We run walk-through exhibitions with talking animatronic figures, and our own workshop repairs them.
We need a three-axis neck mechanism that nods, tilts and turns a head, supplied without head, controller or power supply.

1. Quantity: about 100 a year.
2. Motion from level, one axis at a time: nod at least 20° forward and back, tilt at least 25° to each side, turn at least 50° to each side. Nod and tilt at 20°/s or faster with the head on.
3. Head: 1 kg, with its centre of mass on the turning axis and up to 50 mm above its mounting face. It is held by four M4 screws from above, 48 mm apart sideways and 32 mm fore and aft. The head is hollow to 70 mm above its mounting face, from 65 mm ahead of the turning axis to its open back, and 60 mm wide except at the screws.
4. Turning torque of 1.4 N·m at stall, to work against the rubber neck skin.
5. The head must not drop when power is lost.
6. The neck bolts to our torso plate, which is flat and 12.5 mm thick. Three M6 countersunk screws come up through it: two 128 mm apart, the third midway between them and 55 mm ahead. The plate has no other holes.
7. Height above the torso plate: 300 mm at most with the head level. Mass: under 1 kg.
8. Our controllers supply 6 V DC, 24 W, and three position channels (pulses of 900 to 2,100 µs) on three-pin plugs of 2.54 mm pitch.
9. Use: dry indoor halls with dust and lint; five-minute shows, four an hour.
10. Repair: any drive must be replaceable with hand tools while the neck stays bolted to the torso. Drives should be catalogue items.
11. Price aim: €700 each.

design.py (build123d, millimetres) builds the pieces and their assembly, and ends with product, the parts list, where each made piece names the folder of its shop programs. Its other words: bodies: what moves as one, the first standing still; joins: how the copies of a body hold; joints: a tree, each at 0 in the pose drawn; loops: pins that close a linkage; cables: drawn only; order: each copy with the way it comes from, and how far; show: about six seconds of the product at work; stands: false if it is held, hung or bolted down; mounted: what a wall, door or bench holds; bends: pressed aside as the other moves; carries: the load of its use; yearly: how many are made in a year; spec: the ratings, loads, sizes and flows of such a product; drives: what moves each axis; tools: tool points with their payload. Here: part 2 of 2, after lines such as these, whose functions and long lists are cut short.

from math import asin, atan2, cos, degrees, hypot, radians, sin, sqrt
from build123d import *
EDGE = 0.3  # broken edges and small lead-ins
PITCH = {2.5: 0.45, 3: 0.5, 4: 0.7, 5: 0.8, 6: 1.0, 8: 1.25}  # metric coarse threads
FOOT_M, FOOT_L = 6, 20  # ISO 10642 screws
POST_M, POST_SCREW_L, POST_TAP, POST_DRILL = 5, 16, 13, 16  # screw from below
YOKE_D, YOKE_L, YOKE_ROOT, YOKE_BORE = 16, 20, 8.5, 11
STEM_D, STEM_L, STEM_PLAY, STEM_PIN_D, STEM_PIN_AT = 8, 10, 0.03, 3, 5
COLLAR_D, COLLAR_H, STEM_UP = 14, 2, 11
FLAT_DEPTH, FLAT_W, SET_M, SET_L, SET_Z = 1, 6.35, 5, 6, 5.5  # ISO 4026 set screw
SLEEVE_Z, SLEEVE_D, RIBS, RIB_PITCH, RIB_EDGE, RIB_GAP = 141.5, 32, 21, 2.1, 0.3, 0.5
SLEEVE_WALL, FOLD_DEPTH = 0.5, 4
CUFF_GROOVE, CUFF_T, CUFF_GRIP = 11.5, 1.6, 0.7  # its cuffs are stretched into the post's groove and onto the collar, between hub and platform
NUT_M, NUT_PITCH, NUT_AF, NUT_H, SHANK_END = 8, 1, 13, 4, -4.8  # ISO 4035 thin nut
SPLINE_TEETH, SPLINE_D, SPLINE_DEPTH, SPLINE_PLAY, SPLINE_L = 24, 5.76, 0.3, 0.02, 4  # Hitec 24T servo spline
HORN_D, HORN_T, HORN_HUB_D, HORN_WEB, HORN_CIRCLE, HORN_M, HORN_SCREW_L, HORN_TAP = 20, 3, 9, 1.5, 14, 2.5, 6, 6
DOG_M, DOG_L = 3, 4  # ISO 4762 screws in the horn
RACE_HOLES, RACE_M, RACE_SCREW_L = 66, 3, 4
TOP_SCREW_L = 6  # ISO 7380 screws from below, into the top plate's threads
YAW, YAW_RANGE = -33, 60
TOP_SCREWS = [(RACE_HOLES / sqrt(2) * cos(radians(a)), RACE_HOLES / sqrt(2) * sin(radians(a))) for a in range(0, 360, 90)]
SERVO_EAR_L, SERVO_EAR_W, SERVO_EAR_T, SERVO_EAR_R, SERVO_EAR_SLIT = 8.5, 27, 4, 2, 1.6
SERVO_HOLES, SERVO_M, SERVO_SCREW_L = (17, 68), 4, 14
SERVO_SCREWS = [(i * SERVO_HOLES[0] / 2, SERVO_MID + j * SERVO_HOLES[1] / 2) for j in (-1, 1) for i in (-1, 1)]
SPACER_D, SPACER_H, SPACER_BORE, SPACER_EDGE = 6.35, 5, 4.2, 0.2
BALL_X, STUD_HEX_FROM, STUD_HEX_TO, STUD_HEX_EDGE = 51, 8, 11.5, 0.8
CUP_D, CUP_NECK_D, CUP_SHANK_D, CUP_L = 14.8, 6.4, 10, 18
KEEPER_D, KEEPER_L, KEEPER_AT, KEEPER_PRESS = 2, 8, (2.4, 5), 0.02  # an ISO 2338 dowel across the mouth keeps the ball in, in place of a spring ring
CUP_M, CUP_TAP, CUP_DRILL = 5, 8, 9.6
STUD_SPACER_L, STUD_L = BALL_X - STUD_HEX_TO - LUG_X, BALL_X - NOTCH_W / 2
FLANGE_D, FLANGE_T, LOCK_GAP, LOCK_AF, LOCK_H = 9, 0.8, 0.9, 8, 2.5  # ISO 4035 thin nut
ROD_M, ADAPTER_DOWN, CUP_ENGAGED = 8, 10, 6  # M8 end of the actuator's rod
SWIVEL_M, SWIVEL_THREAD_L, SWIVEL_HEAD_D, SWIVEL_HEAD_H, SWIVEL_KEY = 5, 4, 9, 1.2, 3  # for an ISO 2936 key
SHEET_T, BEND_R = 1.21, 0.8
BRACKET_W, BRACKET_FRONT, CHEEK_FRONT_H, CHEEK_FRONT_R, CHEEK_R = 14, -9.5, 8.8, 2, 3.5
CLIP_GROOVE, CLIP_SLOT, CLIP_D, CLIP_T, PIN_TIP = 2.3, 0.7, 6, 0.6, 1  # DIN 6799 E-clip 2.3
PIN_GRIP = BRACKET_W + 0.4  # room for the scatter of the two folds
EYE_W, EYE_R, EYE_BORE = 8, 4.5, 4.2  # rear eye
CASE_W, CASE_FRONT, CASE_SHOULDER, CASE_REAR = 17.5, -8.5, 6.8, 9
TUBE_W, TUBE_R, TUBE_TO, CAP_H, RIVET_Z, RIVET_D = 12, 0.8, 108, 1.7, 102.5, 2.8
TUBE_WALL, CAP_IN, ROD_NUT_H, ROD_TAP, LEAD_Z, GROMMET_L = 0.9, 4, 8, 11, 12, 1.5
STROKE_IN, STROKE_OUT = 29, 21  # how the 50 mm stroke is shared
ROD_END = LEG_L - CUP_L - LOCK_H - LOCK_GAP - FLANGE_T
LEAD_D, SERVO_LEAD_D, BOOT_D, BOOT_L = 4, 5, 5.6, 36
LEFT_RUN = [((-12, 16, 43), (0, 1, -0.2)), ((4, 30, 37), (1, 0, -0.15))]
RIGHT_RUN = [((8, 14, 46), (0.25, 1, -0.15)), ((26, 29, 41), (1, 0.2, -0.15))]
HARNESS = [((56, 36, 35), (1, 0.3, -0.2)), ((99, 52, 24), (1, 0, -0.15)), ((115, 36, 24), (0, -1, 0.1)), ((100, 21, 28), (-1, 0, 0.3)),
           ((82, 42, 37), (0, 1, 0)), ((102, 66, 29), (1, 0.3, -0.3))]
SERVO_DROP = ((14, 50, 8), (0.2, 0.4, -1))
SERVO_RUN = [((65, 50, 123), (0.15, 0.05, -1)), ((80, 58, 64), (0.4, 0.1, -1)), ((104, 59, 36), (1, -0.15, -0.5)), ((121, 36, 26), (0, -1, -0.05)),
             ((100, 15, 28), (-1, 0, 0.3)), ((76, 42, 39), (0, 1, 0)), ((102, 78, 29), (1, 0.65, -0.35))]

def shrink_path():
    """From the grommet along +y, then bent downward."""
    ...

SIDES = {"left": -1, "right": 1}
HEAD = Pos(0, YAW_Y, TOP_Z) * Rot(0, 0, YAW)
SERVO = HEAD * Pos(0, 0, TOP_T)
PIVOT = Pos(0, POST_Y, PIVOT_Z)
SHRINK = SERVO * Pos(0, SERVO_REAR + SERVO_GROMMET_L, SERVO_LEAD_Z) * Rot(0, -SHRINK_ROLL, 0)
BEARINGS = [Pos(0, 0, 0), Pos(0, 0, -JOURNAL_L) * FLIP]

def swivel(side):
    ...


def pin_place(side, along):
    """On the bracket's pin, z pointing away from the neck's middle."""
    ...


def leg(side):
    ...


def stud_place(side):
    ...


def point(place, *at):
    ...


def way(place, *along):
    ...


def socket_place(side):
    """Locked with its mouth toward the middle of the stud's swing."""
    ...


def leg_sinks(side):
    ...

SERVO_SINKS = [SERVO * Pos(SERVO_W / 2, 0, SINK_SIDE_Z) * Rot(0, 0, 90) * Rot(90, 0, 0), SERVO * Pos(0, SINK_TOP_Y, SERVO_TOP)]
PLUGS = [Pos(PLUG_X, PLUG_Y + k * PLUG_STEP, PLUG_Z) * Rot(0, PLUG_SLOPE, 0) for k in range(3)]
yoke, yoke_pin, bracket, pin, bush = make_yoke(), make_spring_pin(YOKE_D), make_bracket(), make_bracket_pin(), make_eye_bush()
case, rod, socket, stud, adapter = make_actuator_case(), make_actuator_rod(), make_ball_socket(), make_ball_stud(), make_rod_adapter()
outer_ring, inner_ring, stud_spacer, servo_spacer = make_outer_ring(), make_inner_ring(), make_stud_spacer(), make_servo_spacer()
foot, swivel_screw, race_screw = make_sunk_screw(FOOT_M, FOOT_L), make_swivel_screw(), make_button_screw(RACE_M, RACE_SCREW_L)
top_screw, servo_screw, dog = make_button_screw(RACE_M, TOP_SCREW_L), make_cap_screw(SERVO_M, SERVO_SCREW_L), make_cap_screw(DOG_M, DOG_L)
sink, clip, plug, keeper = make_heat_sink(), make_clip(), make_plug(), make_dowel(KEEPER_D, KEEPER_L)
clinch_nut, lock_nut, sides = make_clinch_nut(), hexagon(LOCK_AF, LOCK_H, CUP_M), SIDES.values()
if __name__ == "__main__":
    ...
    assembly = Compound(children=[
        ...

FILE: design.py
        *[SERVO * Pos(x, y, SPACER_H + SERVO_EAR_T) * servo_screw for x, y in SERVO_SCREWS],  # Servo screw
        *[swivel(s) * place * outer_ring for s in sides for place in BEARINGS],  # Outer ring
        *[swivel(s) * place * inner_ring for s in sides for place in BEARINGS],  # Inner ring
        *[swivel(s) * swivel_screw for s in sides],  # Swivel screw
        *[swivel(s) * bracket for s in sides],  # Bracket
        *[swivel(s) * Pos(0, 0, SHEET_T) * clinch_nut for s in sides],  # Clinch nut
        *[pin_place(s, -BRACKET_W / 2) * pin for s in sides],  # Bracket pin
        *[pin_place(s, PIN_GRIP - BRACKET_W / 2 + (CLIP_SLOT - CLIP_T) / 2) * Rot(0, 0, 90 - s * 90) * clip for s in sides],  # Clip
        *[leg(s) * Rot(0, end * 90, 0) * Pos(0, 0, EYE_W / 2) * bush for s in sides for end in (-1, 1)],  # Eye bush
        *[leg(s) * case for s in sides],  # Actuator case
        *[leg(s) * rod for s in sides],  # Actuator rod
        *[leg(s) * Pos(0, 0, ROD_END) * adapter for s in sides],  # Rod adapter
        *[socket_place(s) * Pos(0, 0, -CUP_L - LOCK_H) * lock_nut for s in sides],  # Lock nut
        *[socket_place(s) * socket for s in sides],  # Ball socket
        *[socket_place(s) * Pos(KEEPER_AT[0], KEEPER_L / 2, KEEPER_AT[1]) * Rot(90, 0, 0) * keeper for s in sides],  # Keeper pin
        *[stud_place(s) * stud for s in sides],  # Ball stud
        *[stud_place(s) * Pos(0, 0, -STUD_HEX_TO - STUD_SPACER_L) * stud_spacer for s in sides],  # Stud spacer
        *[place * sink for place in (*leg_sinks(-1), *leg_sinks(1), *SERVO_SINKS)],  # Heat sink
        *[place * plug for place in PLUGS],  # Plug
    ])


def copies(name, *numbers):
    return [f"{name}-{n}" for n in numbers]


def made(folder, material, finish, **more):
    return {"folder": folder, "material": material, "finish": finish, **more}


def thread(male, d, z0, z1, pitch=None):
    return {"male": male, "d": d, "pitch": pitch or PITCH[d], "from": [0, 0, z0], "to": [0, 0, z1]}


ALUMINIUM, STAINLESS, BRASS, STEEL = "aluminium 6061-T6", "stainless steel 303", "brass C360", "free-cutting steel 11SMnPb30"
ACTUATOR = "micro linear servo actuator L16-50-35-6-R, 50 mm stroke, 35:1, 50 N, 6 V 0.65 A"  # 118 between the eyes when closed; the adapter takes the clevis's place
ROTARY = "quarter-scale hobby servo HS-755MG, 6 V 1.8 A"
TURNTABLE = "lazy Susan turntable bearing 72 x 72 x 9"
UNIVERSAL = "universal joint DIN 808 G, 8 x 16 x 40, 45 degrees, greased, hubs cross-drilled 3"
BEARING = "flanged ball bearing FR188EE, 6.35 x 12.7 x 3.18, open, extended inner ring, greased"
LEGS = list(enumerate(SIDES.items(), 1))


def leg_bodies(n, name):
    return {f"{name} bracket": [f"Bracket-{n}", f"Clinch nut-{n}", f"Swivel screw-{n}", *copies("Inner ring", 2 * n - 1, 2 * n), f"Bracket pin-{n}", f"Clip-{n}"],
            f"{name} case": [f"Actuator case-{n}", *copies("Eye bush", 2 * n - 1, 2 * n), *copies("Heat sink", 3 * n - 2, 3 * n - 1, 3 * n)],
            f"{name} rod": [f"Actuator rod-{n}", f"Rod adapter-{n}", f"Lock nut-{n}", f"Ball socket-{n}", f"Keeper pin-{n}"]}


def leg_joints(name, side):
    return [{"name": f"{name} swivel", "type": "hinge", "on": "frame", "moves": f"{name} bracket", "at": point(swivel(side)), "axis": [0, 0, side], "range": [-32, 23]},
            {"name": f"{name} lean", "type": "hinge", "on": f"{name} bracket", "moves": f"{name} case", "at": point(leg(side)), "axis": way(leg(side), 1, 0, 0), "range": [-6.5, 6]},
            {"name": f"{name} actuator", "type": "slide", "on": f"{name} case", "moves": f"{name} rod", "at": point(leg(side), 0, 0, TUBE_TO), "axis": way(leg(side), 0, 0, 1), "range": [-STROKE_IN, STROKE_OUT]}]


def bearing(k):
    return [f"Outer ring-{k}", f"Inner ring-{k}"]


def leg_steps(n, name, side):
    along, outward = way(leg(side), 0, 0, 1), way(swivel(side), side, 0, 0)
    return [{"group": f"{name} bracket", "steps": [{"put": [f"Bracket-{n}"]}, {"put": [f"Clinch nut-{n}"], "from": [0, 0, 1], "travel": 15}]},
            {"group": f"{name} ball joint", "steps": [
                {"put": [f"Ball socket-{n}"]},
                {"put": [f"Ball stud-{n}"], "from": way(socket_place(side), 1, 0, 0), "travel": 12},
                {"put": [f"Keeper pin-{n}"], "from": way(socket_place(side), 0, 1, 0), "travel": 12}]},
            {"group": f"{name} leg", "steps": [
                {"put": [f"Actuator case-{n}", f"Actuator rod-{n}"]},
                *[{"put": [f"Eye bush-{2 * n - 1 + k}"], "from": way(leg(side), end, 0, 0), "travel": 10} for k, end in enumerate((-1, 1))],
                {"put": [f"@{name} bracket"], "from": [0, 0, -1], "travel": 15},
                {"put": [f"Bracket pin-{n}"], "from": [-v for v in outward], "travel": 17},
                {"put": [f"Clip-{n}"], "from": way(swivel(side), 0, 1, 0), "travel": 10},
                *[{"put": [f"Heat sink-{3 * n - 2 + k}"], "from": way(place, 0, 0, 1), "travel": 10} for k, place in enumerate(leg_sinks(side))],
                {"put": [f"Rod adapter-{n}"], "from": along, "travel": 15},
                {"put": [f"Lock nut-{n}"], "from": along, "travel": 15},
                {"put": [f"@{name} ball joint"], "from": along, "travel": 15},
                {"put": [f"Stud spacer-{n}"], "from": [-side, 0, 0], "travel": 25}]},
            {"put": [f"@{name} leg"], "from": [side, 0, 0], "travel": 30},
            {"group": f"{name} swivel", "steps": [{"put": [f"Swivel screw-{n}"]}, {"put": bearing(2 * n), "from": [0, 0, 1], "travel": 18}]},
            {"put": [f"@{name} swivel"], "from": [0, 0, -1], "travel": 18}]


def lead_exit(side):
    return [point(leg(side), 0, CASE_REAR + GROMMET_L, LEAD_Z), way(leg(side), 0, 1, 0)]


def bench(run, lift=0):
    return [["frame", [x, y, z + lift], list(heading)] for (x, y, z), heading in run]


def plug_end(k):
    return ["frame", point(PLUGS[k]), way(PLUGS[k], 1, 0, 0)]


def through_shrink():
    path = shrink_path()
    return [["head", point(SHRINK, *(path @ t)), way(SHRINK, *(path % t))] for t in (0, 0.5, 1)]


product = {
    "name": "Animatronic three-axis neck",
    "yearly": 100,
    "pieces": {
        "Base": made("base", ALUMINIUM, "aluminium"),
        "Post": made("post", ALUMINIUM, "aluminium"),
        "Stem": made("stem", STAINLESS, "stainless steel"),
        "Platform": made("platform", ALUMINIUM, "aluminium"),
        "Yaw coupling": made("yaw_coupling", STAINLESS, "stainless steel"),
        "Top plate": made("top_plate", ALUMINIUM, "aluminium"),
        "Servo spacer": made("servo_spacer", ALUMINIUM, "aluminium"),
        "Stud spacer": made("stud_spacer", STAINLESS, "stainless steel"),
        "Rod adapter": made("rod_adapter", STEEL, "blackened steel"),
        "Ball socket": made("ball_socket", BRASS, "nickel"),
        "Ball stud": made("ball_stud", STAINLESS, "stainless steel"),
        "Bracket": made("bracket", "steel DC01", "nickel"),
        "Bracket pin": made("bracket_pin", STAINLESS, "stainless steel"),
        "Swivel screw": made("swivel_screw", STAINLESS, "stainless steel"),
        "Eye bush": made("eye_bush", "PTFE", "grey plastic"),
        "Yoke": {"bought": UNIVERSAL, "finish": "steel", "material": "case-hardening steel 16MnCr5", "grams": 18},
        "Cross block": {"bought": UNIVERSAL, "finish": "steel", "material": "case-hardening steel 16MnCr5", "grams": 5},
        "Sleeve": {"bought": f"rubber bellows boot {SLEEVE_D} x 60, wall {SLEEVE_WALL}, cuffs {CUFF_GROOVE - CUFF_GRIP} and {COLLAR_D - CUFF_GRIP}", "finish": "black rubber", "material": "rubber NBR", "grams": 12},
        "Outer ring": {"bought": BEARING, "finish": "steel", "material": "bearing steel 100Cr6", "grams": 1.2},
        "Inner ring": {"bought": BEARING, "finish": "steel", "material": "bearing steel 100Cr6", "grams": 0.6},
        "Actuator case": {"bought": ACTUATOR, "finish": "#9a9da0 paint", "material": "PA6-GF30", "grams": 47},
        "Actuator rod": {"bought": ACTUATOR, "finish": "#a5a5a2 paint", "material": ALUMINIUM, "grams": 9, "threads": [thread(False, ROD_M, ROD_END, ROD_END - ROD_TAP)]},
        "Servo case": {"bought": ROTARY, "finish": "black plastic", "material": "PA6-GF30", "grams": 114},
        "Servo output": {"bought": ROTARY, "finish": "steel", "material": "steel C45", "grams": 3, "threads": [thread(False, HORN_M, -SPLINE_L, HORN_TAP - SPLINE_L)]},
        "Lower race": {"bought": TURNTABLE, "finish": "blackened steel", "material": "steel DC01", "grams": 34},
        "Ball ring": {"bought": TURNTABLE, "finish": "steel", "material": "bearing steel 100Cr6", "grams": 7},
        "Upper race": {"bought": TURNTABLE, "finish": "blackened steel", "material": "steel DC01", "grams": 28},
        "Horn": {"bought": f"aluminium servo horn 24T, disc {HORN_D}, four M{DOG_M} holes on {HORN_CIRCLE}", "finish": "aluminium", "material": ALUMINIUM, "grams": 2.5,
                 "threads": [{**thread(False, DOG_M, 0, HORN_T), "from": [0, y, 0], "to": [0, y, HORN_T]} for y in (-HORN_CIRCLE / 2, HORN_CIRCLE / 2)]},
        "Lead sleeve": {"bought": "adhesive-lined heat-shrink sleeve 9/3, 30 long", "finish": "black rubber", "material": "TPE", "grams": 0.3},
        "Heat sink": {"bought": "self-adhesive pin-fin heat sink 14 x 14 x 9.5, black anodised", "finish": "#161616 paint", "material": "aluminium 6063-T6", "grams": 2},
        "Plug": {"bought": "keyed three-pin servo plug with boot, 2.54 pitch, 6 V 3 A", "finish": "black plastic", "material": "PA6", "grams": 1},
        "Foot": {"bought": f"ISO10642 M{FOOT_M}x{FOOT_L}", "finish": "stainless steel"},
        "Post screw": {"bought": f"ISO10642 M{POST_M}x{POST_SCREW_L}", "finish": "stainless steel"},
        "Yoke pin": {"bought": f"slotted spring pin ISO 8752 {STEM_PIN_D} x {YOKE_D}", "finish": "stainless steel", "material": "stainless spring steel 301", "grams": 0.6},
        "Set screw": {"bought": f"ISO4026 M{SET_M}x{SET_L}"},
        "Keeper pin": {"bought": f"ISO2338 {KEEPER_D}x{KEEPER_L}"},
        "Lock nut": {"bought": f"ISO4035 M{CUP_M}", "finish": "stainless steel"},
        "Coupling nut": {"bought": f"ISO4035 M{NUT_M}x{NUT_PITCH}", "finish": "stainless steel"},
        "Horn screw": {"bought": f"ISO4762 M{HORN_M}x{HORN_SCREW_L}"},
        "Dog screw": {"bought": f"ISO4762 M{DOG_M}x{DOG_L}"},
        "Race screw": {"bought": f"ISO7380 M{RACE_M}x{RACE_SCREW_L}", "finish": "stainless steel"},
        "Top screw": {"bought": f"ISO7380 M{RACE_M}x{TOP_SCREW_L}", "finish": "blackened steel"},
        "Servo screw": {"bought": f"ISO4762 M{SERVO_M}x{SERVO_SCREW_L}", "finish": "blackened steel"},
        "Clinch nut": {"bought": f"CLINCH M{SWIVEL_M}"},
        "Clip": {"bought": f"DIN6799 {CLIP_GROOVE}"},
    },
    "bodies": {
        "frame": ["Base-1"],
        "block": ["Cross block-1"],
        "platform": ["Platform-1", "Yoke-2", "Yoke pin-2", "Stem-1", "Set screw-1", "Sleeve-1", "Yaw coupling-1", "Coupling nut-1", "Horn-1", "Horn screw-1", *copies("Dog screw", 1, 2),
                     "Servo output-1", "Lower race-1", "Ball ring-1", *copies("Race screw", 1, 2, 3, 4), *copies("Ball stud", 1, 2), *copies("Stud spacer", 1, 2)],
        "head": ["Top plate-1", "Upper race-1", "Servo case-1", "Lead sleeve-1", *copies("Heat sink", 7, 8), *[c for name in ("Top screw", "Servo spacer", "Servo screw") for c in copies(name, 1, 2, 3, 4)]],
        **{body: members for n, (name, side) in LEGS for body, members in leg_bodies(n, name).items()},
    },
    # All threads but the feet's and the horn screw's go in with medium threadlocker. Torques: ball stud and set screw 2 N m; swivel screw 1.5 N m; rod adapter and lock nut 1 N m
    "joins": [
        ["Yoke pin-1", "Post-1", "press"], ["Yoke pin-1", "Yoke-1", "press"], ["Yoke pin-2", "Stem-1", "press"], ["Yoke pin-2", "Yoke-2", "press"],
        ["Sleeve-1", "Stem-1", "press"], ["Lead sleeve-1", "Servo case-1", "glue"],
        *[join for n in (1, 2) for join in ([f"Keeper pin-{n}", f"Ball socket-{n}", "press"], [f"Clinch nut-{n}", f"Bracket-{n}", "press"])],
        *[[f"Eye bush-{k}", f"Actuator case-{(k + 1) // 2}", "press"] for k in range(1, 5)],
        *[[f"Heat sink-{k}", f"Actuator case-{(k + 2) // 3}", "glue"] for k in range(1, 7)],
        *[[sink, "Servo case-1", "glue"] for sink in copies("Heat sink", 7, 8)],
    ],
    # The actuators' own strokes end pitch and roll: every pair of rod lengths is free of contact, so no command can jam the linkage.
    "joints": [
        {"name": "pitch", "type": "hinge", "on": "frame", "moves": "block", "at": point(PIVOT), "axis": [1, 0, 0], "range": [-27, 28]},
        {"name": "roll", "type": "hinge", "on": "block", "moves": "platform", "at": point(PIVOT), "axis": [0, 1, 0], "range": [-32, 32]},
        {"name": "yaw", "type": "hinge", "on": "platform", "moves": "head", "at": point(HEAD), "axis": [0, 0, 1], "range": [-YAW_RANGE - YAW, YAW_RANGE - YAW]},
        *[joint for name, side in SIDES.items() for joint in leg_joints(name, side)],
    ],
    "loops": [{"between": [f"{name} rod", "platform"], "type": "ball", "at": point(stud_place(side)), "axis": [1, 0, 0]} for name, side in SIDES.items()],
    "bends": [["Sleeve-1", other] for other in ("Post-1", "Yoke pin-1", "Yoke-1")],
    "drives": [
        *[{"joint": f"{name} actuator", "by": [f"Actuator case-{n}", f"Actuator rod-{n}"], "rated": 24, "peak": 50, "speed": 32} for n, (name, side) in LEGS],
        {"joint": "yaw", "by": ["Servo case-1", "Servo output-1"], "rated": 0.45, "peak": 1.4, "speed": 260},
    ],
    "tools": [{"on": "Top plate-1", "at": point(SERVO), "payload_kg": 1}],
    # One rail: 6 V DC from the user's regulated 4 A supply. The drives run on 1.3 A; all three starting or stalled together draw 3.1 A.
    # Supply and servo controller stand outside the neck. Wire the rail through a latching stop button (normally closed, 6 A), which cuts all three drives,
    # and then through a slow fuse for each drive, which a stall opens in about two minutes; the controller shares the ground. Unpowered, each actuator holds 31 N.
    # Each drive has its own driver board and potentiometer inside, and a three-core lead (plus, ground, 900 to 2100 us pulse; 3 A) in braid:
    # left actuator, 0.65 A at stall, fuse T 315 mA, Plug-1; right actuator, the same, Plug-2; yaw servo, 1.8 A at stall, fuse T 800 mA, Plug-3. There are no brakes or fans.
    "cables": [
        {"d": LEAD_D, "finish": "black fabric", "through": [["left case", *lead_exit(-1)], *bench(LEFT_RUN), *bench(HARNESS, -LEAD_D / 2), plug_end(0)]},
        {"d": LEAD_D, "finish": "black fabric", "through": [["right case", *lead_exit(1)], *bench(RIGHT_RUN), *bench(HARNESS, LEAD_D / 2), plug_end(1)]},
        {"d": SERVO_LEAD_D, "finish": "black fabric", "through": [*through_shrink(), ["head", point(SERVO, *SERVO_DROP[0]), way(SERVO, *SERVO_DROP[1])], *bench(SERVO_RUN), plug_end(2)]},
    ],
    "order": [
        {"put": ["Base-1"]},
        {"put": copies("Foot", 1, 2, 3), "from": [0, 0, -1], "travel": 15},
        *[{"put": bearing(k), "from": [0, 0, 1], "travel": 10} for k in (1, 3)],
        {"group": "column", "steps": [
            {"put": ["Yoke-1", "Cross block-1", "Yoke-2"]},
            {"put": ["Post-1"], "from": [0, 0, -1], "travel": 15},
            {"put": ["Yoke pin-1"], "from": [1, 0, 0], "travel": 20},
            {"put": ["Stem-1"], "from": [0, 0, 1], "travel": 15},
            {"put": ["Yoke pin-2"], "from": [0, 1, 0], "travel": 20},
            {"put": ["Sleeve-1"], "from": [0, 0, -1], "travel": 175}]},
        {"put": ["@column"], "from": [0, 0, 1], "travel": 10},
        {"put": ["Post screw-1"], "from": [0, 0, -1], "travel": 20},
        {"group": "servo", "steps": [
            {"put": ["Servo case-1", "Servo output-1"]},
            {"put": ["Lead sleeve-1"], "from": way(SERVO, 0, 1, 0), "travel": 10},
            {"put": ["Horn-1"], "from": [0, 0, -1], "travel": 8},
            {"put": ["Horn screw-1", *copies("Dog screw", 1, 2)], "from": [0, 0, -1], "travel": 10}]},
        {"group": "head", "steps": [
            {"put": ["Platform-1"]},
            {"put": ["Yaw coupling-1"], "from": [0, 0, 1], "travel": 20},
            {"put": ["Coupling nut-1"], "from": [0, 0, -1], "travel": 8},
            {"put": ["Lower race-1", "Ball ring-1", "Upper race-1"], "from": [0, 0, 1], "travel": 15},
            {"put": copies("Race screw", 1, 2, 3, 4), "from": [0, 0, 1], "travel": 15},
            {"put": ["Top plate-1"], "from": [0, 0, 1], "travel": 10},
            *[{"put": [f"Top screw-{k}"], "path": [[0, 0, -TOP_SCREW_L - EDGE], way(HEAD, x / 4, y / 4, 0)]} for k, (x, y) in enumerate(TOP_SCREWS, 1)],
            {"put": copies("Servo spacer", 1, 2, 3, 4), "from": [0, 0, 1], "travel": 10},
            {"put": ["@servo"], "from": [0, 0, 1], "travel": 20},
            {"put": copies("Servo screw", 1, 2, 3, 4), "from": [0, 0, 1], "travel": 20},
            *[{"put": [f"Heat sink-{k}"], "from": way(place, 0, 0, 1), "travel": 10} for k, place in enumerate(SERVO_SINKS, 7)]]},
        {"put": ["@head"], "from": [0, 0, 1], "travel": 20},
        {"put": ["Set screw-1"], "from": [0, 1, 0], "travel": 10},
        *[step for n, (name, side) in LEGS for step in leg_steps(n, name, side)],
        {"put": copies("Plug", 1, 2, 3), "from": [1, 0, 0], "travel": 10},
    ],
    "show": [
        {"move": {"left actuator": -16, "right actuator": 13, "yaw": -22}, "seconds": 0.9},
        {"move": {"left actuator": -20, "right actuator": -20, "yaw": -YAW}, "seconds": 1.7},
        {"move": {"left actuator": 13, "right actuator": -16, "yaw": 88}, "seconds": 1.7},
        {"move": {"left actuator": 15, "right actuator": 15, "yaw": -YAW}, "seconds": 1.6},
        {"move": {"left actuator": 0, "right actuator": 0, "yaw": 0}, "seconds": 0.8},
    ],
    "carries": [{"on": ["Top plate-1"], "newtons": 10}],
    # Bare, it stands on its three screws' heads. With a head it would fall backward, so in use these screws bolt it to the user's bench or torso plate:
    # 12.5 thick, with three countersunk 6.6 holes on the pattern of FEET
    "stands": False,
    "mounted": copies("Foot", 1, 2, 3),
    "spec": {"grams": 800, "volts": 6, "watts": 24, "loads": [{"joint": "yaw", "newton_metres": 1.4}]},
}
